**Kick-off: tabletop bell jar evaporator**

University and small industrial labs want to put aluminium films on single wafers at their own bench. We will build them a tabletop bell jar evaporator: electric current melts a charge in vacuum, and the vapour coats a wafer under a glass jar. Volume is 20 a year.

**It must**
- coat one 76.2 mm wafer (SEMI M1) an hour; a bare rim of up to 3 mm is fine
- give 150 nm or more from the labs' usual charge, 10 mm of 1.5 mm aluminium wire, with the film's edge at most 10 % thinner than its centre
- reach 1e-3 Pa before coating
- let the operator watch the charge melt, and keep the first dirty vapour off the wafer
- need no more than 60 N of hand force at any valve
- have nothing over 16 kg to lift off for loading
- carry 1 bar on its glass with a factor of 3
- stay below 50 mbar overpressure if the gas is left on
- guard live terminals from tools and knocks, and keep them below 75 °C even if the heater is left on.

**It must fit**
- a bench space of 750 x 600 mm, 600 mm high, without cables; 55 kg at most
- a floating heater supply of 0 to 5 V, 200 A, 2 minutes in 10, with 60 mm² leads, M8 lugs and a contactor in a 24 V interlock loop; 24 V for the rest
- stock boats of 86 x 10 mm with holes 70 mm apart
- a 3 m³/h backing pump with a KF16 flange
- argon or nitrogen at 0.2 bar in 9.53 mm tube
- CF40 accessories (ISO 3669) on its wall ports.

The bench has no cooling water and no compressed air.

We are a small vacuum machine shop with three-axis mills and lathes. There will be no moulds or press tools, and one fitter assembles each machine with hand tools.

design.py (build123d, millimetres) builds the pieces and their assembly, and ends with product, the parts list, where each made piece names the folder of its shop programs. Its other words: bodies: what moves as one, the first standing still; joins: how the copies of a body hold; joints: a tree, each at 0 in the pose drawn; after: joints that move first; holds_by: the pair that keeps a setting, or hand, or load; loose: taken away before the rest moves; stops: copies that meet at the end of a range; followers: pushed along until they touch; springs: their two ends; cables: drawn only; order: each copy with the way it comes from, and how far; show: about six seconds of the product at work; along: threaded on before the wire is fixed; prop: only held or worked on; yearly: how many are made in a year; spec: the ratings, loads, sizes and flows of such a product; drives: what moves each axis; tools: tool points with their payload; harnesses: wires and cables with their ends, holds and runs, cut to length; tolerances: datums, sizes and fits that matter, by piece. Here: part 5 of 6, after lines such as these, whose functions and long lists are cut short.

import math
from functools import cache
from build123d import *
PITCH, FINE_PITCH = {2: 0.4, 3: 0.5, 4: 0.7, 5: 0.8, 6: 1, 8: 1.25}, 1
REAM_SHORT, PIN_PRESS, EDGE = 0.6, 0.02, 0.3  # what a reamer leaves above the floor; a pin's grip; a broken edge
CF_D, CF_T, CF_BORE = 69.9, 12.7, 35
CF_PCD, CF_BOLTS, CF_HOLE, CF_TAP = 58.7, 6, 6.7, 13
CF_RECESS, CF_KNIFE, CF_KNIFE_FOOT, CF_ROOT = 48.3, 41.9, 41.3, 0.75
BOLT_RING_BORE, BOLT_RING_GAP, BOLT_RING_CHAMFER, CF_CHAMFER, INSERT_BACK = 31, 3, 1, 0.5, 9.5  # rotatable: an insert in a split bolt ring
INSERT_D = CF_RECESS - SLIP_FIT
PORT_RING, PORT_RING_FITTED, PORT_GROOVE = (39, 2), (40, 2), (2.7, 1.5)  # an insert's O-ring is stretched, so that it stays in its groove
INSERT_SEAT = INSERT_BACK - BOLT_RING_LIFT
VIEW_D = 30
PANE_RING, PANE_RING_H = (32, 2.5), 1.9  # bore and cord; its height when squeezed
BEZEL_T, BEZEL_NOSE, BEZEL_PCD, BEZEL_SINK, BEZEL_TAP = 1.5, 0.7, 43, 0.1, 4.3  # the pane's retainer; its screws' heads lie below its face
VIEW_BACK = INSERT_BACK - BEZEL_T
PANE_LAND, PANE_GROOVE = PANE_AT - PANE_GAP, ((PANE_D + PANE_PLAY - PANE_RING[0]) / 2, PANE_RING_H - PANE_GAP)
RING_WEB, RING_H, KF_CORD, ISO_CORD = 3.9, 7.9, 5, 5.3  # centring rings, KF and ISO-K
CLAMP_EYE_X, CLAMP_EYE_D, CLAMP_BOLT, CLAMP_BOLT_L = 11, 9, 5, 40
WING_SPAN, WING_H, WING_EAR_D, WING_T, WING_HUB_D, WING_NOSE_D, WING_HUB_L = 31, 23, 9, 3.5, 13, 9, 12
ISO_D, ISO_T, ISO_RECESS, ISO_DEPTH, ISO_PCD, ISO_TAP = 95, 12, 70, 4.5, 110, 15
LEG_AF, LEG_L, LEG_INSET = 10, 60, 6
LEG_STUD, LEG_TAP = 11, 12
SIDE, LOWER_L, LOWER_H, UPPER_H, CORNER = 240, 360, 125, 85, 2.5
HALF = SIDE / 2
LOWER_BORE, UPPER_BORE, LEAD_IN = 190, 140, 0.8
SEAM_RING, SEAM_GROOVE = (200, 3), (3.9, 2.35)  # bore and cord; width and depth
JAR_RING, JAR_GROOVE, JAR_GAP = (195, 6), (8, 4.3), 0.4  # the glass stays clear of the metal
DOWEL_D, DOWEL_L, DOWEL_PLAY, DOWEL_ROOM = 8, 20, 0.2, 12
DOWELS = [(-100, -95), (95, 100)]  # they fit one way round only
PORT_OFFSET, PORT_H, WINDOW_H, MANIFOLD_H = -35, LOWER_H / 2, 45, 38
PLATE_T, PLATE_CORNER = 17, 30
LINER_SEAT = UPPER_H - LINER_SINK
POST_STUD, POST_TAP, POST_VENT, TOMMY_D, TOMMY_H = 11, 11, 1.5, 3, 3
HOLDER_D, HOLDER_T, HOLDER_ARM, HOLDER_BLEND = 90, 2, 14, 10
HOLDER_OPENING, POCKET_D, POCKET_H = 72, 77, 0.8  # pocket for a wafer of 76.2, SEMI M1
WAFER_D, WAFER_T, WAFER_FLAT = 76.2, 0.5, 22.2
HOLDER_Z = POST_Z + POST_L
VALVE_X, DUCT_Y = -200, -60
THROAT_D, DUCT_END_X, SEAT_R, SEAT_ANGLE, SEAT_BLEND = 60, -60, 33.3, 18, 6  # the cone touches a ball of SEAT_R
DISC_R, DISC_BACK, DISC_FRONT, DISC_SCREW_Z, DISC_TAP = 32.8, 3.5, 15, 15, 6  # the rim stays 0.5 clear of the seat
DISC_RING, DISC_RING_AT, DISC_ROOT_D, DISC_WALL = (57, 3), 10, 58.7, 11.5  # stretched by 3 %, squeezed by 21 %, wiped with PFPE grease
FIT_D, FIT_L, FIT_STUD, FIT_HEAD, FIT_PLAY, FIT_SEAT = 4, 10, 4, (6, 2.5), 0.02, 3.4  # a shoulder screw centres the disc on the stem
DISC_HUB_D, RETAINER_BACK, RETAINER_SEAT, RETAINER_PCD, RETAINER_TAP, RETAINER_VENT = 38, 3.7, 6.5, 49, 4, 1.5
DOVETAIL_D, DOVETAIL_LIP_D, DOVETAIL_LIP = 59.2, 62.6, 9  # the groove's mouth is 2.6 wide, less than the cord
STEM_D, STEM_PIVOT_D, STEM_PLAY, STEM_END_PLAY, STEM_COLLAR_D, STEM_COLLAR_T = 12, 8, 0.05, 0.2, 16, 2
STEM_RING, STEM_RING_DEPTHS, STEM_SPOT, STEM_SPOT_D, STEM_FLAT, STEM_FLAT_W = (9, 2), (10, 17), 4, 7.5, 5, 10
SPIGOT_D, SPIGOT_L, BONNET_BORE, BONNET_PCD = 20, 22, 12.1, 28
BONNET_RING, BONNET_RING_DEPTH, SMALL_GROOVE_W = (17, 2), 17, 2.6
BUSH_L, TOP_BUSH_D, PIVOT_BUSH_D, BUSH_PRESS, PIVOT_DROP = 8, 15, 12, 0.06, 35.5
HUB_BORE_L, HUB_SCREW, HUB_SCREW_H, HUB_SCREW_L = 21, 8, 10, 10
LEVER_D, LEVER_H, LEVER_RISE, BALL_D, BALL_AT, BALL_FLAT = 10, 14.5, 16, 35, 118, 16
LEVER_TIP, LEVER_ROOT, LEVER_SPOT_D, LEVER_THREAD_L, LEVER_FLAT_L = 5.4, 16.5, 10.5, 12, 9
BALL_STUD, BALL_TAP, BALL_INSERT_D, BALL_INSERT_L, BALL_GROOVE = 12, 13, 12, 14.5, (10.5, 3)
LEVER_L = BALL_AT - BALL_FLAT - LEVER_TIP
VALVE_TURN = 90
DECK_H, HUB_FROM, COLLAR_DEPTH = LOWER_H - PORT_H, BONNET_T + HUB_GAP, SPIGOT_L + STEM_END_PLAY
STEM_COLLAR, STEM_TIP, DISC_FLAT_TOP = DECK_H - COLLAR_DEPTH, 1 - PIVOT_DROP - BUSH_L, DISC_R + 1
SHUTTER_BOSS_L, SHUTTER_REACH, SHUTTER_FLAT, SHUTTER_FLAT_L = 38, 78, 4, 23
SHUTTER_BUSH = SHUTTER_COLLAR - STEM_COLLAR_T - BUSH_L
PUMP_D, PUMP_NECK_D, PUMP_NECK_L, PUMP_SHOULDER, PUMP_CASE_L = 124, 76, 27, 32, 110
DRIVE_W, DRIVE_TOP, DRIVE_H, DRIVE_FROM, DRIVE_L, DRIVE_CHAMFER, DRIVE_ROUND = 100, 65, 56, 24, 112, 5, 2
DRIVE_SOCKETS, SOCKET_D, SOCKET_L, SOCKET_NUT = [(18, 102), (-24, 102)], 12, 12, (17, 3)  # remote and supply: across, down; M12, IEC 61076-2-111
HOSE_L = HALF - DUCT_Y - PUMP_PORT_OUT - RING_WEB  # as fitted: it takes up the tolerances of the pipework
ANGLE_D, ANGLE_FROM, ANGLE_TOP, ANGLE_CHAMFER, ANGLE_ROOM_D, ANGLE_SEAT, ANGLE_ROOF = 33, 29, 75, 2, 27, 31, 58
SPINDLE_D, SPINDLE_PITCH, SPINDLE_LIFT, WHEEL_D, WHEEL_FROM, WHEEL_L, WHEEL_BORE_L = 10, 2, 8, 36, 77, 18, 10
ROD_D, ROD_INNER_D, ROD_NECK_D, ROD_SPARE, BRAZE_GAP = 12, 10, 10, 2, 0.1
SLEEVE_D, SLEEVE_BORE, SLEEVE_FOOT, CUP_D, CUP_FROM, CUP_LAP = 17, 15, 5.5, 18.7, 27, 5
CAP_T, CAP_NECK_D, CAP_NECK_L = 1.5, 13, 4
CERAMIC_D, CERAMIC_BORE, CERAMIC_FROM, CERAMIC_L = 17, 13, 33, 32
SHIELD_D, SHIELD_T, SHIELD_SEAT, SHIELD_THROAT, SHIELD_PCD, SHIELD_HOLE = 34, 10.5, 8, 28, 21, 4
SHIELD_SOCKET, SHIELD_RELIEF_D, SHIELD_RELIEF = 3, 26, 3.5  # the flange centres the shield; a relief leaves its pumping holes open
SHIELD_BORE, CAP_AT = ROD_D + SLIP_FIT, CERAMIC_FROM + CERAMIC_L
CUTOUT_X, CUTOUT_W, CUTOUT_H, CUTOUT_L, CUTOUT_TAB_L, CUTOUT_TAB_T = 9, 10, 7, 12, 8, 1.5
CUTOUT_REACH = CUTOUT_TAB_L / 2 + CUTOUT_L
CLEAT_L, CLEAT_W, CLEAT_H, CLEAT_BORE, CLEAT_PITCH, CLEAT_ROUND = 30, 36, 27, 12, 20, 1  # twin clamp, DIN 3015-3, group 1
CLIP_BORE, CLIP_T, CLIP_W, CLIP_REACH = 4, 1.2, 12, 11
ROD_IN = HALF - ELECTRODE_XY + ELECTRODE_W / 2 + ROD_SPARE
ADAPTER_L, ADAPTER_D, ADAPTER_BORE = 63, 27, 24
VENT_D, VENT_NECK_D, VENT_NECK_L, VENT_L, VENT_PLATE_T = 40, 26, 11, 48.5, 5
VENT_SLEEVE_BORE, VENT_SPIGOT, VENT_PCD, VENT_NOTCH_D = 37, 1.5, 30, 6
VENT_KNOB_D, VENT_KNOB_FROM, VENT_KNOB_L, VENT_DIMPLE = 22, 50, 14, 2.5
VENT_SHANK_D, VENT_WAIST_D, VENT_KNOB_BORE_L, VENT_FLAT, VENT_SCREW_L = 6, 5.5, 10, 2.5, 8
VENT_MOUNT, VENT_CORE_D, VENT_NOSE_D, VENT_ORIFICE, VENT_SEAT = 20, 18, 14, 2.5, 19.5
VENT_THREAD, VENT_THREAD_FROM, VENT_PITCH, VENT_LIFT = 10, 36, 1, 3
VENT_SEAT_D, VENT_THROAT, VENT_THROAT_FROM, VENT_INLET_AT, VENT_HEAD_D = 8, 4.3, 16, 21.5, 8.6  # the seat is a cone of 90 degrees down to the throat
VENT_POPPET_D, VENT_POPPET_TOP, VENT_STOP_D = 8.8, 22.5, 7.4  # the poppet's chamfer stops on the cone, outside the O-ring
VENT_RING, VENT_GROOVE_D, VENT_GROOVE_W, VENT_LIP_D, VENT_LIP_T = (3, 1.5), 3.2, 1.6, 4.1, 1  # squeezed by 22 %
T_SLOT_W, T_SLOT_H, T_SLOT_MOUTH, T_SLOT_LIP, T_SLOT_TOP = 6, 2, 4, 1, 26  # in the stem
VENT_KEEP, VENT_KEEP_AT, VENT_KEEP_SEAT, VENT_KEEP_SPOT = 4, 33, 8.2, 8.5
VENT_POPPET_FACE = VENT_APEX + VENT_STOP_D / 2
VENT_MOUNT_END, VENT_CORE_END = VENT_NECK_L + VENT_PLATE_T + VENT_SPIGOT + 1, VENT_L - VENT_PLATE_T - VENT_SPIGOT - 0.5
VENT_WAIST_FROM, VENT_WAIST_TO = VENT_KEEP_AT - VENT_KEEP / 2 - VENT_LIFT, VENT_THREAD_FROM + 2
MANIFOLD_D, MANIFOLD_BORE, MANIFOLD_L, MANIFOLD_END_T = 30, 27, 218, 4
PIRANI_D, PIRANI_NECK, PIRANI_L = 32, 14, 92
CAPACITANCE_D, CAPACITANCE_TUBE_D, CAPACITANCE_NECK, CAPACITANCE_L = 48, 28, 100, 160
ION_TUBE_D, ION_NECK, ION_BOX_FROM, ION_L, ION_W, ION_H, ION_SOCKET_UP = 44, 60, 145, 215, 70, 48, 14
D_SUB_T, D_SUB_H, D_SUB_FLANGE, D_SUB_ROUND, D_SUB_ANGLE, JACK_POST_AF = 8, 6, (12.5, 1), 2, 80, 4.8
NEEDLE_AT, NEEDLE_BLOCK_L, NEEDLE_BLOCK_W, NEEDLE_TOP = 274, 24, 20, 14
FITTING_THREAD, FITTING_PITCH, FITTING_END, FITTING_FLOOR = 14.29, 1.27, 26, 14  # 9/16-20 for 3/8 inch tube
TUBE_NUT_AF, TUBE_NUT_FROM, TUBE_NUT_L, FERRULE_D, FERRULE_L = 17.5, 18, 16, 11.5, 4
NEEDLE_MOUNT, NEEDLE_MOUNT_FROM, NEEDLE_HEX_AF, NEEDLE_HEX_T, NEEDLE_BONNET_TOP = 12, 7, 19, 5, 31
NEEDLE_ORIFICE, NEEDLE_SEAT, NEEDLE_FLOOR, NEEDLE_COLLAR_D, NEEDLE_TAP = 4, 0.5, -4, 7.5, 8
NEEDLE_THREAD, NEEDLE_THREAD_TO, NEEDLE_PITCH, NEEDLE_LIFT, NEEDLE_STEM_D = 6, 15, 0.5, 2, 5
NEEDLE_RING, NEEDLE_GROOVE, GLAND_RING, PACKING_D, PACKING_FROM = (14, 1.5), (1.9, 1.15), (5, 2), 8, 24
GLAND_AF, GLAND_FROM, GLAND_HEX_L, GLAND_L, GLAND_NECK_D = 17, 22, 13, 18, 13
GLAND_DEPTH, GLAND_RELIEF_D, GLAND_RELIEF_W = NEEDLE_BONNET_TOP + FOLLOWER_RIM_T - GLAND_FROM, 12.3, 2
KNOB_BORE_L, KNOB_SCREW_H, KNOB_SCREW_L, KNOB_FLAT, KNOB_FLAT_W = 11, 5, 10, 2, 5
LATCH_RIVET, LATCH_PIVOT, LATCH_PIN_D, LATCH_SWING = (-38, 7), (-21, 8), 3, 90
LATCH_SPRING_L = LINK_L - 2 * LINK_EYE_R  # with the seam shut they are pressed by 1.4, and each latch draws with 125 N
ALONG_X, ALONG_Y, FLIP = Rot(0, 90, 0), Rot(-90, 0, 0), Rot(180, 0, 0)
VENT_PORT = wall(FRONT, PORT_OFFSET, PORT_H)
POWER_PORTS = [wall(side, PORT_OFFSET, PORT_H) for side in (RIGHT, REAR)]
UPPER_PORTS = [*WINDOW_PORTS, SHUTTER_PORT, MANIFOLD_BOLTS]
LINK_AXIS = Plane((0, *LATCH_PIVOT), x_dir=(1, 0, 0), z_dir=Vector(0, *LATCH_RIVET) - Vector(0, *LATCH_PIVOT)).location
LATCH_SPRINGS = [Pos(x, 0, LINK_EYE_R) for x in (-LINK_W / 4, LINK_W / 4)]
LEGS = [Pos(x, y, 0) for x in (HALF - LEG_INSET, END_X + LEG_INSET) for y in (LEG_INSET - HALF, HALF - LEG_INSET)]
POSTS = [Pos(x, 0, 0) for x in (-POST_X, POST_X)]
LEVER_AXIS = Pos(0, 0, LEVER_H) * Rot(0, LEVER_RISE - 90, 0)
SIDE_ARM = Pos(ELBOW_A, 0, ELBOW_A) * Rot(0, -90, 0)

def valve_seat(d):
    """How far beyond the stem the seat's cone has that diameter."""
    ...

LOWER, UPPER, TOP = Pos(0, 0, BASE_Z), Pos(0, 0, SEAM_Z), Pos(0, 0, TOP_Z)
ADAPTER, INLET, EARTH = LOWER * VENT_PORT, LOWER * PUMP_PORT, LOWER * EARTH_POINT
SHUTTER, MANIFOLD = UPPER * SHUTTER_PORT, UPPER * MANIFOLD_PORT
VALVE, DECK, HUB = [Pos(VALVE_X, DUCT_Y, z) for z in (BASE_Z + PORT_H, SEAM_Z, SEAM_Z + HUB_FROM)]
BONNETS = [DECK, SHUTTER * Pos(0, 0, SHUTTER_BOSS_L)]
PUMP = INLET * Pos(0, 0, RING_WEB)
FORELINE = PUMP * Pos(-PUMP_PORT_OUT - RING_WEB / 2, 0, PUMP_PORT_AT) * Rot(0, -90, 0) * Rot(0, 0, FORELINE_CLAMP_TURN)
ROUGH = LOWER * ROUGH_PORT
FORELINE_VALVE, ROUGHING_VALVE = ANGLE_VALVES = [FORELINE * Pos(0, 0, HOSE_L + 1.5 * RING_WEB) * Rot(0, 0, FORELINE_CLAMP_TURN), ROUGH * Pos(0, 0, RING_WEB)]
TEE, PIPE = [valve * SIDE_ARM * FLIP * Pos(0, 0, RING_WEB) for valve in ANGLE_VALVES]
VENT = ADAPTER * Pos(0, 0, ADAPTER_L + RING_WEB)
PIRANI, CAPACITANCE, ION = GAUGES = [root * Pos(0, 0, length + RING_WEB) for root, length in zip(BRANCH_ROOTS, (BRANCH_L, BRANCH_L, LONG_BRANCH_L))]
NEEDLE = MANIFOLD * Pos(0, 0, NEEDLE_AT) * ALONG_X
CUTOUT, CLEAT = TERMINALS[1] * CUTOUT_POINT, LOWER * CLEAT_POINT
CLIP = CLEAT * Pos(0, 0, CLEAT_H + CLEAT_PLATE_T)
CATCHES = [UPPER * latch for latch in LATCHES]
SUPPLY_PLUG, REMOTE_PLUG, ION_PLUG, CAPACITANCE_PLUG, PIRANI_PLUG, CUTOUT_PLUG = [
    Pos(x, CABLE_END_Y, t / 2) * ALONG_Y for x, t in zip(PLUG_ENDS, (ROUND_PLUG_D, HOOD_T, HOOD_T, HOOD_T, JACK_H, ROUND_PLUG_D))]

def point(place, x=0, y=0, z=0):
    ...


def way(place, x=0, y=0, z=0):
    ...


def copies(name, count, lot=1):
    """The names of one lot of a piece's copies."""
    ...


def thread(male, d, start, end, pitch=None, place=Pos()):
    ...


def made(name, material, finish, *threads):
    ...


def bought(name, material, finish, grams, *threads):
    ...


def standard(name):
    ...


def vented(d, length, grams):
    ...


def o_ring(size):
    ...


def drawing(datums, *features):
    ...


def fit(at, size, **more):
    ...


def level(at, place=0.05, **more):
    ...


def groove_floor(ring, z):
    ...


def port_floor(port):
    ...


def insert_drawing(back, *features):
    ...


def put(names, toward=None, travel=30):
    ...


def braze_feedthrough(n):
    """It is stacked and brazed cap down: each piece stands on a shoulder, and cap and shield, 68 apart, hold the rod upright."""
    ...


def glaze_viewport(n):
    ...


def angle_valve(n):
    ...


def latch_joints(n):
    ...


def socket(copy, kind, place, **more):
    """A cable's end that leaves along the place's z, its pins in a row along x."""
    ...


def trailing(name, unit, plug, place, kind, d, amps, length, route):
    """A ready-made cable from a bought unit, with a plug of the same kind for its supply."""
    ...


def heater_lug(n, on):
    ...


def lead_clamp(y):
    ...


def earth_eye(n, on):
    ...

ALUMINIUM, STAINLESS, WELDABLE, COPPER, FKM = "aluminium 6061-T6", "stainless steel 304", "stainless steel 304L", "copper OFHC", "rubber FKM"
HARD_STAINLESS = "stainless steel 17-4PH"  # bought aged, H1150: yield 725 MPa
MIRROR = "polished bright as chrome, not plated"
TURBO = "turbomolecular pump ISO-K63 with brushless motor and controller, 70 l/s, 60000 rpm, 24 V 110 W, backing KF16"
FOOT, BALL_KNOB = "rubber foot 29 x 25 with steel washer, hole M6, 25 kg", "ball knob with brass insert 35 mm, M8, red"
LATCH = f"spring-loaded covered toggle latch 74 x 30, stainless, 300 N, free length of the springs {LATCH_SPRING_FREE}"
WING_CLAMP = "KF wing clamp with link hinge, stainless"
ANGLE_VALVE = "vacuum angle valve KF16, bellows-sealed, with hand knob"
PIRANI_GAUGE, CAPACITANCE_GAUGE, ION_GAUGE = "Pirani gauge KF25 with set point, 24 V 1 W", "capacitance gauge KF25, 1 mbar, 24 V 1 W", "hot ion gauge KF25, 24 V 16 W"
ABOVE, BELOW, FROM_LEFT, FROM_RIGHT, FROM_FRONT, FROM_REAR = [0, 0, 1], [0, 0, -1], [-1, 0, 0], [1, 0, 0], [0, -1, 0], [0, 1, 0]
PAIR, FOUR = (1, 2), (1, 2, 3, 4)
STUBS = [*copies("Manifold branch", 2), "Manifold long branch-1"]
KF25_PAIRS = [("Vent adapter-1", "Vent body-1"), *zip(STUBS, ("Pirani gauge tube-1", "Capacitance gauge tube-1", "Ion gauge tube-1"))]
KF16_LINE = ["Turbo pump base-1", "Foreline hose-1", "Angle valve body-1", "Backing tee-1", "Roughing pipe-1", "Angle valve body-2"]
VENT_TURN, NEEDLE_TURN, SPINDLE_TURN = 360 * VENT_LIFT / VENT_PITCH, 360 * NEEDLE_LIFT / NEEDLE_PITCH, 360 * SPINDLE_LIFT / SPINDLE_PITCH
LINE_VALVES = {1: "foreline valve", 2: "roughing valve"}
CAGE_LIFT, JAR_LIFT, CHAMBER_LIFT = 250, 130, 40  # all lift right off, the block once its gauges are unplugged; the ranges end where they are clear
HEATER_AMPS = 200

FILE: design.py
REMOTE_SOCKET, SUPPLY_SOCKET = [PUMP * Pos(across, -down, DRIVE_FROM - height) * FLIP for (across, down), height in zip(DRIVE_SOCKETS, (D_SUB_H, SOCKET_L))]
UNLATCHED, LATCHED = [{f"latch {n}": angle for n in FOUR} for angle in (LATCH_SWING, 0)]

product = {
    "name": "Tabletop bell jar evaporator",
    "yearly": 20,
    "pieces": {
        **made("Lower chamber", ALUMINIUM, MIRROR, *[thread(False, 6, 0, LEG_TAP, place=at) for at in LEGS]),
        **made("Upper chamber", ALUMINIUM, MIRROR, *[thread(False, 6, LINER_SEAT, LINER_SEAT - POST_TAP, place=at) for at in POSTS]),
        **made("Bottom plate", ALUMINIUM, MIRROR),
        **made("Leg", STAINLESS, "stainless", thread(True, 6, LEG_L, LEG_L + LEG_STUD)),
        **made("Drip tray", STAINLESS, "stainless"),
        **made("Bell jar", "borosilicate glass 3.3", "clear"),
        **made("Cage tube", "PC", "clear"),
        **made("Cage cap", "PC", "clear"),
        **made("Liner ring", STAINLESS, "blackened steel"),
        **made("Liner tube", STAINLESS, "blackened steel"),
        **made("Glass cradle", STAINLESS, "blackened steel"),
        **made("Holder post", STAINLESS, "blackened steel", thread(True, 6, 0, -POST_STUD)),
        **made("Substrate holder", STAINLESS, "stainless"),
        **made("Bolt ring half", HARD_STAINLESS, "stainless"),
        **made("Viewport flange", WELDABLE, "stainless"),
        **made("Pane retainer", STAINLESS, "stainless"),
        **made("Valve disc", STAINLESS, "stainless"),
        **made("Seal retainer", STAINLESS, "stainless"),
        **made("Valve stem", STAINLESS, "stainless"),
        **made("Valve bonnet", STAINLESS, "stainless"),
        **made("Top bush", "PEEK", "beige plastic"),
        **made("Pivot bush", "PEEK", "beige plastic"),
        **made("Lever hub", HARD_STAINLESS, "stainless", thread(False, LEVER_D, LEVER_ROOT, LEVER_TIP, FINE_PITCH, LEVER_AXIS)),
        **made("Lever rod", HARD_STAINLESS, "stainless", thread(True, LEVER_D, 0, LEVER_THREAD_L, FINE_PITCH), thread(True, 8, LEVER_L, LEVER_L + BALL_STUD)),
        **made("Shutter housing", WELDABLE, "stainless"),
        **made("Shutter shaft", STAINLESS, "stainless"),
        **made("Shutter blade", STAINLESS, "stainless"),
        **made("Shutter knob", ALUMINIUM, "black anodised aluminium"),
        **made("Pump claw", HARD_STAINLESS, "stainless"),
        **made("Feedthrough flange", WELDABLE, "stainless"),
        **made("Feedthrough sleeve", "nickel alloy Kovar", "nickel"),
        **made("Feedthrough insulator", "ceramic Al2O3", "white ceramic"),
        **made("Feedthrough cap", "nickel alloy Kovar", "nickel"),
        **made("Feedthrough rod", COPPER, "copper"),
        **made("Vapour shield", "ceramic machinable", "white ceramic"),
        **made("Terminal block", COPPER, "copper"),
        **made("Electrode post", COPPER, "copper"),
        **made("Electrode arm", COPPER, "copper"),
        **made("Boat clamp", COPPER, "copper"),
        **made("Guard tube", "PC", "clear"),
        **made("Guard cap", "PC", "clear"),
        **made("Vent flange", WELDABLE, "stainless"),
        **made("Vent adapter", WELDABLE, "stainless"),
        **made("Vent body", STAINLESS, "stainless", thread(False, VENT_THREAD, VENT_L, VENT_THREAD_FROM, VENT_PITCH), thread(True, VENT_MOUNT, VENT_NECK_L, VENT_MOUNT_END, FINE_PITCH)),
        **made("Vent stem", HARD_STAINLESS, "stainless", thread(True, VENT_THREAD, VENT_WAIST_TO, VENT_KNOB_FROM, VENT_PITCH)),
        **made("Vent poppet", "phosphor bronze", "bronze"),
        **made("Vent knob", STAINLESS, "stainless"),
        **made("Vent rear plate", ALUMINIUM, "#1478c8 anodised aluminium", thread(False, VENT_MOUNT, 0, VENT_PLATE_T + VENT_SPIGOT, FINE_PITCH)),
        **made("Vent front plate", ALUMINIUM, "#1478c8 anodised aluminium"),
        **made("Vent sleeve", ALUMINIUM, "aluminium"),
        **made("Manifold flange", WELDABLE, "stainless"),
        **made("Manifold tube", WELDABLE, "stainless"),
        **made("Manifold branch", WELDABLE, "stainless"),
        **made("Manifold long branch", WELDABLE, "stainless"),
        **made("Manifold end", WELDABLE, "stainless"),
        **made("Needle body", "stainless steel 316L", "stainless", thread(False, NEEDLE_MOUNT, NEEDLE_TOP, NEEDLE_TOP - NEEDLE_TAP, FINE_PITCH),
               *[thread(True, FITTING_THREAD, FITTING_FLOOR + 1, FITTING_END, FITTING_PITCH, Rot(0, turn, 0)) for turn in (90, -90)]),
        **made("Needle bonnet", "stainless steel 316L", "stainless", thread(True, NEEDLE_MOUNT, NEEDLE_MOUNT_FROM, NEEDLE_TOP, FINE_PITCH), thread(True, NEEDLE_MOUNT, GLAND_FROM - 1, NEEDLE_BONNET_TOP, FINE_PITCH),
               thread(False, NEEDLE_THREAD, NEEDLE_MOUNT_FROM, NEEDLE_THREAD_TO + 2 * NEEDLE_LIFT, NEEDLE_PITCH)),
        **made("Needle stem", HARD_STAINLESS, "stainless", thread(True, NEEDLE_THREAD, NEEDLE_MOUNT_FROM, NEEDLE_THREAD_TO, NEEDLE_PITCH)),
        **made("Packing follower", "PEEK", "beige plastic"),
        **made("Gland nut", "stainless steel 316L", "stainless", thread(False, NEEDLE_MOUNT, 0, GLAND_DEPTH, FINE_PITCH)),
        **made("Needle knob", "acetal (POM)", "black plastic"),
        "Foot": bought(FOOT, "rubber NBR", "black rubber", 16),
        "Foot washer": bought(FOOT, "zinc steel", "zinc steel", 1),
        "Substrate": {**bought("glass wafer 76.2 x 0.5", "glass", "clear", 5), "prop": True},
        "Viewport pane": bought("borosilicate window 38 x 3, polished, thickness within 0.1", "borosilicate glass 3.3", "clear", 7.6),
        "Pane cushion": bought("PTFE flat washer 32 x 38 x 0.5", "PTFE", "white plastic", 0.4),
        "Cover glass": bought("glass slide 50 x 50 x 1", "glass", "clear", 6.2),
        "Boat": bought("tungsten evaporation boat 86 x 10 x 0.3, 200 A 280 W", "tungsten", "steel", 5.3),
        "Charge": {**bought("aluminium evaporation wire 1.5 x 10, 99.999 % pure", "aluminium", "aluminium", 0.05), "prop": True},
        "Flange gasket": bought("flat FKM gasket for CF40", FKM, "black rubber", 2.8),
        "Heat strap": bought("braided strap of bare OFHC copper, 100 mm2, with pressed ends 20 x 7", COPPER, "copper", 80),
        "Strap pad": bought("aluminium nitride ceramic washer 6.5 x 25 x 2, lapped", "ceramic AlN", "grey ceramic", 3),
        "Strap bush": bought("alumina shoulder bush for M4", "ceramic Al2O3", "white ceramic", 1.5),
        "Thermal cut-out": bought("bimetal thermal cut-out with insulated tab and cable, opens at 60 C, 24 V 1 A", "plastics and copper", "black plastic", 2.5),
        "Lead clamp half": bought("twin clamp body DIN 3015-3, 12 and 12, one half", "PA6", "black plastic", 11),
        "Lead clamp plate": bought("cover plate for twin clamp DIN 3015-3", STAINLESS, "stainless", 23),
        "Cable clip": bought("P-clip 4 x 12, hole M6", "aluminium", "aluminium", 1.6),
        "Latch base": bought(LATCH, STAINLESS, "stainless", 10),
        "Latch link": bought(LATCH, STAINLESS, "stainless", 4.5),
        "Latch plunger": bought(LATCH, STAINLESS, "stainless", 4),
        "Latch spring": bought(LATCH, "stainless spring steel 301", "stainless", 1.7),
        "Latch cover": bought(LATCH, STAINLESS, "chrome", 43),
        "Latch keeper": bought("keeper for covered toggle latch, stainless", STAINLESS, "stainless", 3),
        "Ball knob": bought(BALL_KNOB, "bakelite", "#d81e28 plastic", 29),
        "Ball insert": bought(BALL_KNOB, "brass", "brass", 8, thread(False, 8, 0, BALL_TAP)),
        "Turbo pump case": bought(TURBO, STAINLESS, "stainless", 1900),
        "Turbo pump screen": bought(TURBO, STAINLESS, "stainless", 7),
        "Turbo pump base": bought(TURBO, "aluminium", "aluminium", 1130),
        "Turbo pump cover": bought(TURBO, "aluminium", "aluminium", 70),
        "Turbo pump seal": bought(TURBO, FKM, "black rubber", 2),
        "Turbo pump spacer": bought(TURBO, "aluminium", "aluminium", 30),
        "Turbo pump stator": bought(TURBO, "aluminium", "aluminium", 10),
        "Turbo pump drag stage": bought(TURBO, "aluminium", "aluminium", 220),
        "Turbo pump rotor": bought(TURBO, "aluminium", "aluminium", 345),
        "Turbo pump shaft": bought(TURBO, "steel", "steel", 46),
        "Turbo pump magnet": bought(TURBO, "samarium cobalt", "nickel", 26),
        "Turbo pump motor": bought(TURBO, "electrical steel", "steel", 175),
        "Turbo pump winding": bought(TURBO, "copper", "copper", 90),
        "Turbo pump bearing": bought(TURBO, "steel", "steel", 12),
        "Turbo pump controller": bought(TURBO, "aluminium with electronics", "nickel", 800),
        "Inlet ring": bought("centring ring ISO63 with FKM O-ring", STAINLESS, "stainless", 41),
        "Inlet seal": bought("centring ring ISO63 with FKM O-ring", FKM, "black rubber", 10.4),
        "Foreline hose": bought("corrugated stainless vacuum line KF16 x 100", STAINLESS, "stainless", 70),
        "Angle valve body": bought(ANGLE_VALVE, STAINLESS, "stainless", 240, thread(False, SPINDLE_D, ANGLE_ROOF, ANGLE_TOP, SPINDLE_PITCH)),
        "Angle valve spindle": bought(ANGLE_VALVE, STAINLESS, "stainless", 60, thread(True, SPINDLE_D, ANGLE_ROOF - SPINDLE_LIFT, ANGLE_TOP, SPINDLE_PITCH)),
        "Angle valve seal": bought(ANGLE_VALVE, FKM, "black rubber", 0.4),
        "Angle valve knob": bought(ANGLE_VALVE, "PA6", "black plastic", 19),
        "Backing tee": bought("equal tee KF16, 80 x 40, stainless", STAINLESS, "stainless", 125),
        "Roughing pipe": bought("straight pipe KF16 x 50, stainless", STAINLESS, "stainless", 66),
        "Bulkhead clamp half": bought("bulkhead clamp KF16, split, six holes", "aluminium", "aluminium", 15),
        "KF16 ring": bought("centring ring KF16 with FKM O-ring", STAINLESS, "stainless", 4),
        "KF16 seal": bought("centring ring KF16 with FKM O-ring", FKM, "black rubber", 2.7),
        "KF25 ring": bought("centring ring KF25 with FKM O-ring", STAINLESS, "stainless", 7.6),
        "KF25 seal": bought("centring ring KF25 with FKM O-ring", FKM, "black rubber", 3.8),
        "KF16 clamp half": bought(WING_CLAMP, STAINLESS, "nickel", 80),
        "KF25 clamp half": bought(WING_CLAMP, STAINLESS, "nickel", 100),
        "Clamp link": bought(WING_CLAMP, STAINLESS, "nickel", 9),
        "Clamp rivet": bought(WING_CLAMP, STAINLESS, "stainless", 1.5),
        "Clamp bolt": bought(WING_CLAMP, STAINLESS, "stainless", 8, thread(True, CLAMP_BOLT, CLAMP_BOLT_L / 2, CLAMP_BOLT_L, place=ALONG_X)),
        "Wing nut": bought(WING_CLAMP, STAINLESS, "chrome", 15, thread(False, CLAMP_BOLT, 0, WING_HUB_L)),
        "Cable lug": bought("tubular cable lug 60 mm2, M8, tinned", "copper", "tin", 25),
        "Earth terminal": bought("ring terminal 4 to 6 mm2, M5, tinned", "copper", "tin", 2),
        "Supply plug": bought("cable plug M12 power, 4 poles", "plastics and brass", "black plastic", 20),
        "Cut-out plug": bought("cable plug M12, A-coded, 4 poles", "plastics and brass", "black plastic", 20),
        "Wide plug": bought("cable plug D-sub 15 with hood", "plastics and brass", "grey plastic", 24),
        "Narrow plug": bought("cable plug D-sub 9 with hood", "plastics and brass", "grey plastic", 19),
        "Modular plug": bought("cable plug RJ45, screened, with boot", "plastics and brass", "black plastic", 5),
        "Lug sleeve": bought("silicone heat-shrink sleeve 15 x 38", "silicone", "white plastic", 2),
        "Guard band": bought("worm-drive hose clip 70-90 x 14, stainless", STAINLESS, "stainless", 35),
        "Vent filter": bought("bonded polyester felt filter tube 26.5 x 23 x 25", "felt", "white plastic", 1),
        "Pirani gauge tube": bought(PIRANI_GAUGE, STAINLESS, "stainless", 110),
        "Pirani gauge head": bought(PIRANI_GAUGE, "plastics with electronics", "black plastic", 15),
        "Capacitance gauge tube": bought(CAPACITANCE_GAUGE, STAINLESS, "stainless", 140),
        "Capacitance gauge head": bought(CAPACITANCE_GAUGE, "aluminium with electronics", "#9a9ab0 paint", 190),
        "Ion gauge tube": bought(ION_GAUGE, STAINLESS, "stainless", 230),
        "Ion gauge head": bought(ION_GAUGE, "aluminium with electronics", "#a4acb0 paint", 280),
        "Tube nut": bought("compression nut for 3/8 inch tube, stainless", "stainless steel 316", "stainless", 14, thread(False, FITTING_THREAD, 0, FITTING_END + 2 - TUBE_NUT_FROM, FITTING_PITCH)),
        "Ferrule": bought("ferrule set for 3/8 inch tube, stainless", "stainless steel 316", "stainless", 2),
        "Flange screw": standard("ISO4762 M6x25"),
        "Flange washer": bought("small washer M6, 6.4 x 11 x 1.6, stainless", STAINLESS, "stainless", 0.8),
        "Holder washer": bought("small washer M6, 6.4 x 11 x 1.6, stainless", STAINLESS, "stainless", 0.8),
        "Foot screw": standard("ISO4762 M6x16"),
        "Plate screw": standard("ISO4762 M5x20"),
        "Earth screw": standard("ISO4762 M5x12"),
        "Earth washer": standard("ISO7089 M5"),
        "Earth spring washer": bought("spring lock washer M5, DIN 127 B, 5.1 x 9.2 x 1.2", "zinc steel", "zinc steel", 0.4),
        "Terminal screw": standard("ISO4762 M4x12"),
        "Cut-out screw": standard("ISO7045 M3x8"),
        "Lead clamp screw": standard("ISO4762 M6x45"),
        "Post washer": standard("ISO7089 M5"),
        "Strap washer": standard("ISO7089 M4"),
        "Lug screw": standard("ISO4017 M8x16"),
        "Lug washer": standard("ISO7089 M8"),
        "Lug spring washer": bought("spring lock washer M8, DIN 127 B, 8.1 x 14.8 x 2", "zinc steel", "zinc steel", 1.6),
        "Claw screw": standard("ISO4017 M8x35"),
        "Bulkhead screw": standard("ISO4017 M5x20"),
        "Latch screw": standard("ISO7045 M3x8"),
        "Keeper screw": standard("ISO7045 M3x8"),
        "Bonnet screw": standard("ISO10642 M3x10"),
        "Hub screw": standard(f"ISO4026 M{HUB_SCREW}x{HUB_SCREW_L}"),  # all set screws lie outside the vacuum, and get thread lock
        "Blade screw": standard("ISO4762 M4x10"),
        "Needle knob screw": standard(f"ISO4026 M4x{KNOB_SCREW_L}"),
        "Vent knob screw": standard(f"ISO4026 M4x{VENT_SCREW_L}"),
        "Vent retaining screw": standard(f"ISO7045 M{VENT_KEEP}x5"),
        "Dowel": standard(f"ISO2338 {DOWEL_D}x{DOWEL_L}"),
        "Vent screw": bought("countersunk cross-recess screw M3x35, stainless", STAINLESS, "stainless", 2, thread(True, 3, -2, -35)),
        "Pane screw": bought("countersunk cross-recess screw M2x5, stainless", STAINLESS, "stainless", 0.15, thread(True, 2, -1, -5)),
        "Holder screw": {**vented(6, 12, 5.6), "finish": "blackened steel"},
        "Post screw": vented(5, 25, 5.4),
        "Strap screw": vented(4, 20, 2.9),
        "Arm screw": vented(5, 16, 4.2),
        "Boat screw": vented(4, 10, 2),
        "Disc screw": vented(4, 12, 2.2),
        "Centring screw": bought(f"vented shoulder screw {FIT_D} x {FIT_L}, thread M3, stainless", STAINLESS, "stainless", 1.6, thread(True, 3, -FIT_L, -FIT_L - FIT_STUD)),
        "Retainer screw": bought("vented countersunk socket screw M3x6, stainless", STAINLESS, "stainless", 0.4, thread(True, 3, -2, -6)),
        "Port O-ring": o_ring(PORT_RING),
        "Viewport O-ring": o_ring(PANE_RING),
        "Jar O-ring": o_ring(JAR_RING),
        "Seam O-ring": o_ring(SEAM_RING),
        "Bottom O-ring": o_ring(SEAM_RING),
        "Disc O-ring": o_ring(DISC_RING),
        "Stem O-ring": o_ring(STEM_RING),
        "Bonnet O-ring": o_ring(BONNET_RING),
        "Vent O-ring": o_ring(VENT_RING),
        "Needle O-ring": o_ring(NEEDLE_RING),
        "Gland O-ring": o_ring(GLAND_RING),
    },
    "bodies": {
        "base": [],
        "upper chamber": [
            "Upper chamber-1", "Jar O-ring-1", "Liner ring-1", "Liner tube-1", "Substrate holder-1", "Substrate-1",
            "Shutter housing-1", "Valve bonnet-2", "Bonnet O-ring-2", "Top bush-2", "Top bush-3", *copies("Bonnet screw", 3, 2),
            *[c for name in ("Holder post", "Holder washer", "Holder screw", "Ferrule", "Tube nut") for c in copies(name, 2)],
            *[c for name in ("Viewport flange", "Viewport O-ring", "Viewport pane", "Pane cushion", "Pane retainer", "Glass cradle", "Cover glass") for c in copies(name, 2)],
            *copies("Pane screw", 8), "Port O-ring-4", "Port O-ring-5", *copies("Flange gasket", 2),
            *copies("Latch keeper", 4), *copies("Keeper screw", 8), *copies("Bolt ring half", 2, 4), *copies("Bolt ring half", 2, 5),
            *[c for n in (4, 5, 6, 7) for name in ("Flange washer", "Flange screw") for c in copies(name, CF_BOLTS, n)],
            "Manifold flange-1", "Manifold tube-1", "Manifold end-1", *STUBS,
            *[f"{kind} gauge {part}-1" for kind in ("Pirani", "Capacitance", "Ion") for part in ("tube", "head")],
            *[c for n in (2, 3, 4) for name, count in (("KF25 ring", 1), ("KF25 seal", 1), ("KF25 clamp half", 2), ("Clamp link", 1), ("Clamp rivet", 3), ("Clamp bolt", 1), ("Wing nut", 1)) for c in copies(name, count, n)],
            "Needle body-1", "Needle O-ring-1", "Needle bonnet-1", "Gland O-ring-1", "Packing follower-1", "Gland nut-1",
        ],
        "jar": ["Bell jar-1"],
        "cage": ["Cage tube-1", "Cage cap-1"],
        "butterfly": ["Valve stem-1", "Valve disc-1", "Disc O-ring-1", "Seal retainer-1", *copies("Retainer screw", 4), *copies("Disc screw", 2), "Centring screw-1", *copies("Stem O-ring", 2),
                      "Lever hub-1", "Hub screw-1", "Lever rod-1", "Ball knob-1", "Ball insert-1"],
        "shutter": ["Shutter shaft-1", "Shutter blade-1", *copies("Blade screw", 2), *copies("Stem O-ring", 2, 2), "Shutter knob-1", "Hub screw-2"],
        "vent stem": ["Vent stem-1", "Vent knob-1", "Vent knob screw-1"],
        "vent poppet": ["Vent poppet-1", "Vent O-ring-1"],
        "needle": ["Needle stem-1", "Needle knob-1", "Needle knob screw-1"],
        **{f"spindle {n}": angle_valve(n)[1:] for n in PAIR},
        "rotor": ["Turbo pump rotor-1", "Turbo pump shaft-1", "Turbo pump magnet-1"],
        **{f"link {n}": [f"Latch link-{n}", *copies("Latch spring", 2, n)] for n in FOUR},
        **{f"{part} {n}": [f"Latch {part}-{n}"] for n in FOUR for part in ("plunger", "cover")},
    },
    "joins": [
        *[[f"Dowel-{n}", "Lower chamber-1", "press"] for n in PAIR],
        ["Pivot bush-1", "Lower chamber-1", "press"], ["Top bush-3", "Shutter housing-1", "press"],
        *[[f"Top bush-{n}", f"Valve bonnet-{n}", "press"] for n in PAIR],
        ["Drip tray-1", "Bottom plate-1", "rests"], ["Substrate-1", "Substrate holder-1", "rests"], ["Charge-1", "Boat-1", "rests"],
        ["Seam O-ring-1", "Lower chamber-1", "rests"], ["Jar O-ring-1", "Upper chamber-1", "rests"],
        *[[f"Cover glass-{n}", f"Glass cradle-{n}", "rests"] for n in PAIR],
        *[["Liner tube-1", other, "weld"] for other in ("Liner ring-1", *copies("Glass cradle", 2))],  # TIG, without filler
        *[["Manifold tube-1", other, "weld"] for other in ("Manifold flange-1", "Manifold end-1", *STUBS)],  # TIG, purged
        ["Vent adapter-1", "Vent flange-1", "weld"],  # TIG, from the inside
        ["Ferrule-1", "Manifold end-1", "crimp"],  # the other ferrule waits for the gas line; no tool crimps this one, its nut swages it
        *[[f"Feedthrough {a}-{n}", f"Feedthrough {b}-{n}", "braze"] for n in PAIR for a, b in (("flange", "sleeve"), ("sleeve", "insulator"), ("insulator", "cap"), ("cap", "rod"))],
        *[[f"{a}-{n}", f"{b}-{n}", "clamp"] for n in PAIR for a, b in (("Terminal block", "Feedthrough rod"), ("Electrode post", "Feedthrough rod"), ("Guard band", "Guard tube"))],
        *[[f"Guard tube-{n}", f"Bolt ring half-{2 * n}", "clamp"] for n in PAIR],  # the band closes the slit tube on both halves of the ring
        *[[f"Lug sleeve-{n}", f"Cable lug-{n}", "crimp"] for n in FOUR],  # shrunk on by heat
        *[[f"Guard cap-{n}", f"Guard tube-{n}", "glue"] for n in PAIR],  # solvent cement
        ["Cage cap-1", "Cage tube-1", "glue"],  # solvent cement
        *[[f"KF25 clamp half-{2 * n}", flange, "clamp"] for n, pair in zip(FOUR, KF25_PAIRS) for flange in pair],
        *[[f"KF16 clamp half-{2 * n}", flange, "clamp"] for n, pair in enumerate(zip(KF16_LINE, KF16_LINE[1:]), 1) for flange in pair],
    ],
    "joints": [
        {"name": "main valve", "type": "hinge", "on": "base", "moves": "butterfly", "at": point(DECK), "axis": ABOVE, "range": [0, VALVE_TURN], "holds_by": ["Stem O-ring-1", "Valve bonnet-1"]},
        {"name": "vent valve", "type": "screw", "on": "base", "moves": "vent stem", "at": point(VENT, z=VENT_L), "axis": FROM_FRONT, "pitch": VENT_PITCH, "range": [0, VENT_TURN]},
        {"name": "poppet swivel", "type": "hinge", "on": "vent stem", "moves": "vent poppet", "at": point(VENT, z=T_SLOT_TOP), "axis": FROM_FRONT},
        *[{"name": name, "type": "screw", "on": "base", "moves": f"spindle {n}", "at": point(ANGLE_VALVES[n - 1], z=ANGLE_TOP), "axis": FROM_REAR, "pitch": SPINDLE_PITCH, "range": [0, SPINDLE_TURN]}
          for n, name in LINE_VALVES.items()],
        {"name": "turbo rotor", "type": "hinge", "on": "base", "moves": "rotor", "at": point(PUMP, z=PUMP_CASE_L), "axis": FROM_LEFT},
        *[joint for n in FOUR for joint in latch_joints(n)],
        {"name": "chamber lift", "type": "slide", "on": "base", "moves": "upper chamber", "at": point(UPPER), "axis": ABOVE, "range": [0, CHAMBER_LIFT], "loose": True, "after": UNLATCHED},
        {"name": "needle valve", "type": "screw", "on": "upper chamber", "moves": "needle", "at": point(NEEDLE, z=NEEDLE_TOP), "axis": FROM_FRONT, "pitch": NEEDLE_PITCH, "range": [0, NEEDLE_TURN],
         "holds_by": ["Gland O-ring-1", "Needle stem-1"]},
        {"name": "shutter", "type": "hinge", "on": "upper chamber", "moves": "shutter", "at": point(BONNETS[1]), "axis": FROM_REAR, "range": [0, VALVE_TURN], "holds_by": ["Stem O-ring-3", "Valve bonnet-2"]},
        {"name": "cage lift", "type": "slide", "on": "upper chamber", "moves": "cage", "at": point(TOP), "axis": ABOVE, "range": [0, CAGE_LIFT], "loose": True},
        {"name": "jar lift", "type": "slide", "on": "upper chamber", "moves": "jar", "at": point(TOP), "axis": ABOVE, "range": [0, JAR_LIFT], "loose": True, "after": {"cage lift": CAGE_LIFT}},
    ],
    "stops": [
        *[{"joint": "main valve", "at": angle, "between": ["Lever hub-1", "Valve bonnet-1"]} for angle in (0, VALVE_TURN)],
        *[{"joint": "shutter", "at": angle, "between": ["Shutter knob-1", "Valve bonnet-2"]} for angle in (0, VALVE_TURN)],
        *[{"joint": name, "at": angle, "between": [f"Angle valve spindle-{n}", f"Angle valve body-{n}"]} for n, name in LINE_VALVES.items() for angle in (0, SPINDLE_TURN)],
        {"joint": "vent valve", "at": 0, "between": ["Vent poppet-1", "Vent body-1"]},
        {"joint": "vent valve", "at": VENT_TURN, "between": ["Vent stem-1", "Vent retaining screw-1"]},
        {"joint": "needle valve", "at": 0, "between": ["Needle stem-1", "Needle body-1"]},
        {"joint": "needle valve", "at": NEEDLE_TURN, "between": ["Needle stem-1", "Needle bonnet-1"]},
    ],
    # As a latch's tail is lifted, its nose slides up and off the keeper, and leans on the wall.
    "followers": [{"joint": f"latch cover {n}", "between": [f"Latch cover-{n}", f"Latch base-{n}", "Upper chamber-1", f"Latch keeper-{n}", *copies("Keeper screw", 2, n)], "toward": -1} for n in FOUR],
    "springs": [{"copy": copy, "from": [f"link {n}", point(at * LINK_AXIS * seat)], "to": [f"plunger {n}", point(at * LINK_AXIS * seat, z=LATCH_SPRING_L)]}
                for n, at in zip(FOUR, CATCHES) for copy, seat in zip(copies("Latch spring", 2, n), LATCH_SPRINGS)],
    "drives": [{"joint": "turbo rotor", "by": ["Turbo pump motor-1", "Turbo pump rotor-1"], "rated": 0.015, "peak": 0.03, "speed": 360000, "brake": False}],
    "tools": [{"on": "Substrate holder-1", "at": [0, 0, HOLDER_Z + HOLDER_T], "payload_kg": 0.05}],
    # The backing pump and the supplies, with their switches, fuses, interlock and stop button, stand apart and are no part of the product
    #   Heater: transformer 0 to 5 V, 200 A, floating. One lead, right feedthrough, boat, rear feedthrough, the other lead.
    #     Its contactor is held in through the cut-out and the Pirani gauge's set point, in series, at 24 V; once it has dropped out, only the start button closes it.
    #   Pump: 24 V, 5 A, by the pump supply cable to the pump's own controller; start, stop and "at speed" by the pump remote cable.
    #   Gauges: 24 V, 1 A, from the gauge controller, one cable each. The Pirani gauge's set point frees the heater and the ion gauge,
    #     so that neither can be on while the jar is off or the chamber is vented.
    #   Earth: the earth lead, on a screw of its own in the lower block.
    #   Backing pump: 3 m3/h, on the branch of the backing tee.
    "harnesses": [
        {"name": "Heater", "after": "Lead clamp half-1",  # the clamp takes any pull; between it and the terminals the leads lie slack
         "ends": {"right": heater_lug(1, "Terminal block-1"), "rear": heater_lug(2, "Terminal block-2"), "feed": heater_lug(3, "Cable lug-3"), "return": heater_lug(4, "Cable lug-4")},
         "holds": {"lower": lead_clamp(-CLEAT_PITCH / 2), "upper": lead_clamp(CLEAT_PITCH / 2)},
         "runs": [
             {"via": ["right", 577, [198, 100, 138], [200, 146, 124], [205, 186, 105], [210, 209, 83], [211, 218, 60], [206, 217, 37], [192, 206, 18], [167, 185, 8], [132, 165, 7], [90, 160, 7],
                      [48, 150, 22], [5, 137, 78], "lower"], "dressed": True},
             {"via": ["rear", 620, [170, 198, 161], [202, 203, 157], [226, 207, 146], [245, 212, 125], [255, 217, 98], [252, 223, 64], [237, 227, 34], [211, 226, 14], [180, 218, 7], [122, 200, 7],
                      [70, 183, 20], [30, 163, 62], [0, 143, 99], "upper"], "dressed": True},
             ["lower", 355, [-108, 150, 85], [-124, 200, 45], [-136, 290, 8], "feed"], ["upper", 353, [-98, 152, 113], [-104, 205, 75], [-114, 300, 10], "return"],
         ],
         "wires": [["HEAT", "feed.1", "right.1", "60 mm2 black silicone flex", HEATER_AMPS], ["RETURN", "rear.1", "return.1", "60 mm2 black silicone flex", HEATER_AMPS]]},
        {"name": "Cut-out", "after": "Lead clamp plate-1",
         "ends": {"switch": {"on": "Thermal cut-out-1", "by": "lead", "at": point(CUTOUT, -CUTOUT_REACH, 0, CUTOUT_H / 2), "out": way(CUTOUT, x=-1)},
                  "supply": socket("Cut-out plug-1", "M12 4", CUTOUT_PLUG * FLIP, drawn="Cut-out plug-1")},
         "holds": {"clip": {"by": "Cable clip-1", "at": point(CLIP, -CLIP_REACH, 0, CLIP_BORE / 2 + CLIP_T), "along": BELOW, "after": "Cable clip-1"}},
         "runs": [["switch", 125, [-4, 198, 138], [-32, 190, 140], [-44, 165, 135], "clip", 345, [-46, 170, 45], [-70, 260, 4], "supply"]],
         "cables": [{"kind": "2x0.25 black silicone cable", "d": 4.2, "from": "switch", "to": "supply", "cores": [["HOLD", "1", "1", "brown", 0.1], ["COIL", "2", "4", "black", 0.1]]}]},
        {"name": "Earth", "ends": {"block": earth_eye(1, "Earth screw-1"), "supply": earth_eye(2, "Earth terminal-2")},
         "runs": [["block", 348, [-135, 126, 65], [-140, 150, 28], [-150, 220, 6], [-158, 320, 3], "supply"]], "wires": [["PE", "block.1", "supply.1", "4 mm2 green-yellow"]]},
        trailing("Pump supply", socket("Turbo pump controller-1", "M12 power 4", SUPPLY_SOCKET), "Supply plug-1", SUPPLY_PLUG,
                 "2x1.0 black supply cable", 6.5, 4.6, 510, [[-185, -25, 44], [-175, 10, 40], [-180, 110, 8], [-210, 330, 4]]),
        trailing("Pump remote", socket("Turbo pump controller-1", "D-sub 15", REMOTE_SOCKET, keyed="male for the pump, female for the ion gauge"), "Wide plug-1", REMOTE_PLUG,
                 "8x0.14 screened black control cable", 5.5, 0.1, 575, [[-190, -70, 46], [-165, -40, 48], [-160, 10, 42], [-164, 110, 8], [-184, 330, 4]]),

        trailing("Ion gauge", socket("Ion gauge head-1", "D-sub 15", ION * Pos(0, ION_SOCKET_UP, ION_L + D_SUB_H), keyed="female for the ion gauge, male for the pump"), "Wide plug-2", ION_PLUG,
                 "8x0.5 black signal cable", 10, 0.7, 463, [[-185, 362, 268], [-185, 395, 258], [-187, 407, 228], [-195, 388, 178], [-212, 335, 115], [-230, 320, 55], [-247, 370, 10]]),
        trailing("Capacitance gauge", socket("Capacitance gauge head-1", "D-sub 9", CAPACITANCE * Pos(0, 0, CAPACITANCE_L + D_SUB_H)), "Narrow plug-1", CAPACITANCE_PLUG,
                 "5x0.14 screened black signal cable", 5, 0.05, 415, [[-240, 280, 238], [-243, 300, 195], [-255, 290, 110], [-270, 295, 40], [-287, 360, 5]]),
        trailing("Pirani gauge", socket("Pirani gauge head-1", "RJ45", PIRANI * Pos(0, 0, PIRANI_L)), "Modular plug-1", PIRANI_PLUG,
                 "8x0.14 screened black signal cable", 5, 0.05, 435, [[-310, 190, 243], [-324, 245, 218], [-332, 268, 150], [-332, 275, 70], [-331, 305, 18], [-330, 365, 4]]),
    ],
    "spec": {
        "grams": 49000,  # an estimate: without the backing pump and the supplies
        "size": [660, 729, 549],  # with the cables' plugs
        "mates": [
            ["Lower chamber-1", f"PCD {CF_PCD}", point(ADAPTER), FROM_FRONT], ["Upper chamber-1", f"PCD {CF_PCD}", point(SHUTTER), FROM_REAR],
            ["Shutter housing-1", "CF40 flange", point(SHUTTER), FROM_FRONT], ["Manifold flange-1", "CF40 flange", point(MANIFOLD), FROM_RIGHT],
            ["Vent adapter-1", "KF25 flange", point(ADAPTER, z=ADAPTER_L), FROM_FRONT], ["Vent body-1", "KF25 flange", point(VENT), FROM_REAR],
            ["Manifold branch-1", "KF25 flange", point(PIRANI, z=-RING_WEB), FROM_REAR], ["Manifold long branch-1", "KF25 flange", point(ION, z=-RING_WEB), FROM_REAR],
            ["Lower chamber-1", "ISO-F63 flange", point(INLET), FROM_LEFT], ["Lower chamber-1", "KF16 port", point(ROUGH), FROM_REAR],
            ["Backing tee-1", "KF16 flange", point(TEE * SIDE_ARM), FROM_REAR],
            ["Substrate holder-1", "wafer pocket 76.2", [0, 0, HOLDER_Z + HOLDER_T - POCKET_H], ABOVE],
        ],
        "vacuum": ["Lower chamber-1", "Upper chamber-1", "Bottom plate-1", "Bell jar-1", "Manifold tube-1", "Vent adapter-1"],
        "mbar": 1e-5, "bake_c": 80, "wafer": WAFER_D, "rpm": 60000,  # it is baked with the guards off
        "volts": 24, "watts": 410,  # pump and gauges take 128 W at 24 V; the rest is the boat's, at 1.4 V
        # Each of the boat's tabs passes 60 W to 0.5 kg of copper, which its strap cools through 2.6 K/W. The terminals reach 41 C in one run and 54 C run after run.
        # Left on, the heater is stopped by the cut-out after 5 minutes, with the terminals at 65 C at most; the guards bear 120 C and the leads 180 C.
        "hot": {"Boat-1": 1500},  # at its dimple, for 2 minutes in 10
        "loads": [{"joint": "main valve", "newton_metres": 6}],
        "flows": [  # with the main valve open, the pump draws 42 l/s at the chamber
            {"of": "vacuum", "bar": -1, "in": point(VALVE, x=80), "out": point(VALVE, x=-36), "open": {"main valve": VALVE_TURN}, "shut": {"main valve": 0}, "bore": 20},
            {"of": "vacuum", "bar": -1, "in": point(ROUGH, z=-HALF), "out": point(TEE * SIDE_ARM, z=5), "open": {"roughing valve": SPINDLE_TURN}, "shut": {"roughing valve": 0}, "bore": 5},
            {"of": "vacuum", "bar": -1, "in": point(FORELINE, z=HOSE_L / 2), "out": point(TEE * SIDE_ARM, z=5), "open": {"foreline valve": SPINDLE_TURN}, "shut": {"foreline valve": 0}, "bore": 5},
            {"of": "air", "bar": 1, "in": point(VENT, y=VENT_D / 2 - 2, z=VENT_L - 2), "out": point(ADAPTER, z=ADAPTER_L / 2), "open": {"vent valve": VENT_TURN}, "shut": {"vent valve": 0}, "bore": 1.5},
            {"of": "argon", "bar": 1, "in": point(NEEDLE, x=-FITTING_FLOOR - 4), "out": point(MANIFOLD, z=MANIFOLD_L - 10), "open": {"needle valve": NEEDLE_TURN}, "shut": {"needle valve": 0}, "bore": 0.3},
        ],
    },
    "tolerances": {
        # The main valve's seat is placed from the stem's bores, and the disc from the stem's journals and shoulder: it stands 0.2 off the seat's axis at most.
        # The seat's cone is cut with the two bores at its ends, and holds its profile to the stem within 0.03, with Ra 0.4; the ball rims hold theirs within 0.05, with Ra 0.8.
        "Lower chamber": drawing([[VALVE_X, 0, LOWER_H], [VALVE_X, DUCT_Y, LOWER_H - SPIGOT_L / 2], [*DOWELS[1], LOWER_H - DOWEL_L / 4]],
                                 *[fit([VALVE_X, DUCT_Y, z], "H7", position=0.05) for z in (LOWER_H - SPIGOT_L / 2, PORT_H - PIVOT_DROP - BUSH_L / 2)],
                                 level([VALVE_X + STEM_PIVOT_D / 2, DUCT_Y, PORT_H - PIVOT_DROP - BUSH_L], 0.03),
                                 *[fit([VALVE_X + valve_seat(d) + beyond, DUCT_Y, PORT_H], "H8", d=d, position=0.06) for d, beyond in ((ISO_RECESS, -10), (THROAT_D, 2))],  # the cone's two ends
                                 groove_floor(SEAM_RING, LOWER_H - SEAM_GROOVE[1]), *map(port_floor, (VENT_PORT, *POWER_PORTS))),
        "Bottom plate": drawing([[LOWER_BORE / 2, 0, PLATE_T], [HALF, 0, PLATE_T / 2], [0, HALF, PLATE_T / 2]], groove_floor(SEAM_RING, PLATE_T - SEAM_GROOVE[1])),
        "Upper chamber": drawing([[LOWER_BORE / 2, 0, 0], *[[*at, DOWEL_ROOM / 2] for at in DOWELS]], groove_floor(JAR_RING, UPPER_H - JAR_GROOVE[1]), *map(port_floor, UPPER_PORTS)),
        "Valve bonnet": drawing([[0, BONNET_PCD / 2, 0], [SPIGOT_D / 2, 0, -SPIGOT_L / 2]], fit([SPIGOT_D / 2, 0, -SPIGOT_L / 2], "h8"), fit([0, 0, 0], "H8", position=0.05),
                                level([STEM_COLLAR_D / 2, 0, -SPIGOT_L])),
        "Shutter housing": drawing([[CF_D / 2 - 1, 0, 0], [SPIGOT_D / 2, 0, SHUTTER_BOSS_L - SPIGOT_L / 2]],
                                   fit([0, 0, SHUTTER_BOSS_L - SPIGOT_L / 2], "H8"), fit([0, 0, SHUTTER_BUSH + BUSH_L / 2], "H8", position=0.05)),
        "Valve stem": drawing([[-STEM_PIVOT_D / 2 - 1, 0, -PIVOT_DROP], [-STEM_D / 2, 0, DECK_H]], fit([-STEM_D / 2, 0, DECK_H], "h8"),
                              fit([-STEM_PIVOT_D / 2, 0, -PIVOT_DROP - BUSH_L / 2], "h8", position=0.05), fit([0, FIT_D / 2, 0], "H7", position=0.05), level([STEM_D / 2 + 1, 0, STEM_COLLAR])),
        "Pivot bush": drawing([[STEM_PIVOT_D / 2 + 1, 0, 0], [PIVOT_BUSH_D / 2, 0, BUSH_L / 2]], level([STEM_PIVOT_D / 2 + 1, 0, BUSH_L], 0.03)),
        "Valve disc": drawing([[0, DISC_SCREW_Z, DISC_BACK], [FIT_D / 2, 0, DISC_BACK + FIT_SEAT / 2]], fit([FIT_D / 2, 0, DISC_BACK + FIT_SEAT / 2], "H7"),
                              fit([DISC_ROOT_D / 2, 0, DISC_RING_AT], "h8", position=0.03), fit([DISC_HUB_D / 2, 0, RETAINER_SEAT - 1], "h8", position=0.03),
                              level([DISC_ROOT_D / 2 + 0.7, 0, DISC_WALL], ra=0.8), level([RETAINER_PCD / 2, 0, RETAINER_SEAT])),
        "Seal retainer": drawing([[RETAINER_PCD / 2, 0, RETAINER_SEAT], [0, 0, RETAINER_SEAT - 1]], fit([0, 0, RETAINER_SEAT - 1], "H8"), level([DOVETAIL_LIP_D / 2 + 0.1, 0, DOVETAIL_LIP])),
        # A feedthrough's rod leans by 0.25 degrees at most.
        "Feedthrough flange": insert_drawing(INSERT_BACK, fit([0, 0, SHIELD_SOCKET / 2], "H8", position=0.05), fit([0, 0, SLEEVE_FOOT + 2], "H8", position=0.05)),
        "Feedthrough sleeve": drawing([[SLEEVE_BORE / 2 + EDGE, 0, SLEEVE_FOOT], [SLEEVE_D / 2, 0, INSERT_BACK]],
                                      fit([SLEEVE_D / 2, 0, INSERT_BACK], "h8"), fit([0, 0, CERAMIC_FROM + CUP_LAP / 2], "H8", position=0.05)),
        "Feedthrough cap": drawing([[CERAMIC_BORE / 2, 0, 0], [0, 0, -CUP_LAP / 2]], fit([0, 0, -CUP_LAP / 2], "H8"), fit([0, 0, CAP_NECK_L / 2], "H8", position=0.03)),
        "Feedthrough rod": drawing([[ROD_NECK_D / 2 + EDGE, 0, ROD_IN + CAP_AT], [ROD_D / 2, 0, ROD_IN]], fit([ROD_NECK_D / 2, 0, ROD_IN + CAP_AT + CAP_NECK_L / 2], "h8", position=0.05)),
        "Vapour shield": drawing([[0, SHIELD_THROAT / 2, SHIELD_T], [SHIELD_D / 2, 0, SHIELD_T / 2]], fit([SHIELD_D / 2, 0, SHIELD_T / 2], "h8"), fit([0, 0, SHIELD_T / 2], "H8", position=0.05)),
        "Vent flange": insert_drawing(INSERT_BACK),
        "Bolt ring half": drawing([[CF_D / 2 - 1, 0, 0], [CF_RECESS / 2, 0, INSERT_SEAT / 2]], level([BEZEL_PCD / 2, 0, INSERT_SEAT])),
        # A pane stays 0.25 or more clear of its flange's land.
        "Viewport flange": insert_drawing(VIEW_BACK, level([VIEW_D / 2 + 0.5, 0, PANE_LAND]), groove_floor(PANE_RING, PANE_LAND - PANE_GROOVE[1])),
        "Pane retainer": drawing([[BEZEL_PCD / 2, 0, 0], [INSERT_D / 2, 0, BEZEL_T / 2]], level([sum(PANE_RING) / 2, 0, -BEZEL_NOSE], 0.03), level([BEZEL_PCD / 2, 0, BEZEL_T])),
        "Vent poppet": drawing([[VENT_STOP_D / 2 - 1, 0, VENT_POPPET_FACE], [VENT_POPPET_D / 2, 0, VENT_INLET_AT]], fit([VENT_GROOVE_D / 2, 0, VENT_POPPET_FACE - VENT_GROOVE_W / 2], "h9")),
    },
    "order": [
        *[build(n) for build in (braze_feedthrough, glaze_viewport) for n in PAIR],
        put("Lower chamber-1"), put(copies("Leg", 4), BELOW), *[put([f"Foot-{n}", f"Foot washer-{n}"], BELOW) for n in FOUR], put(copies("Foot screw", 4), BELOW, 40), put(copies("Dowel", 2), ABOVE),
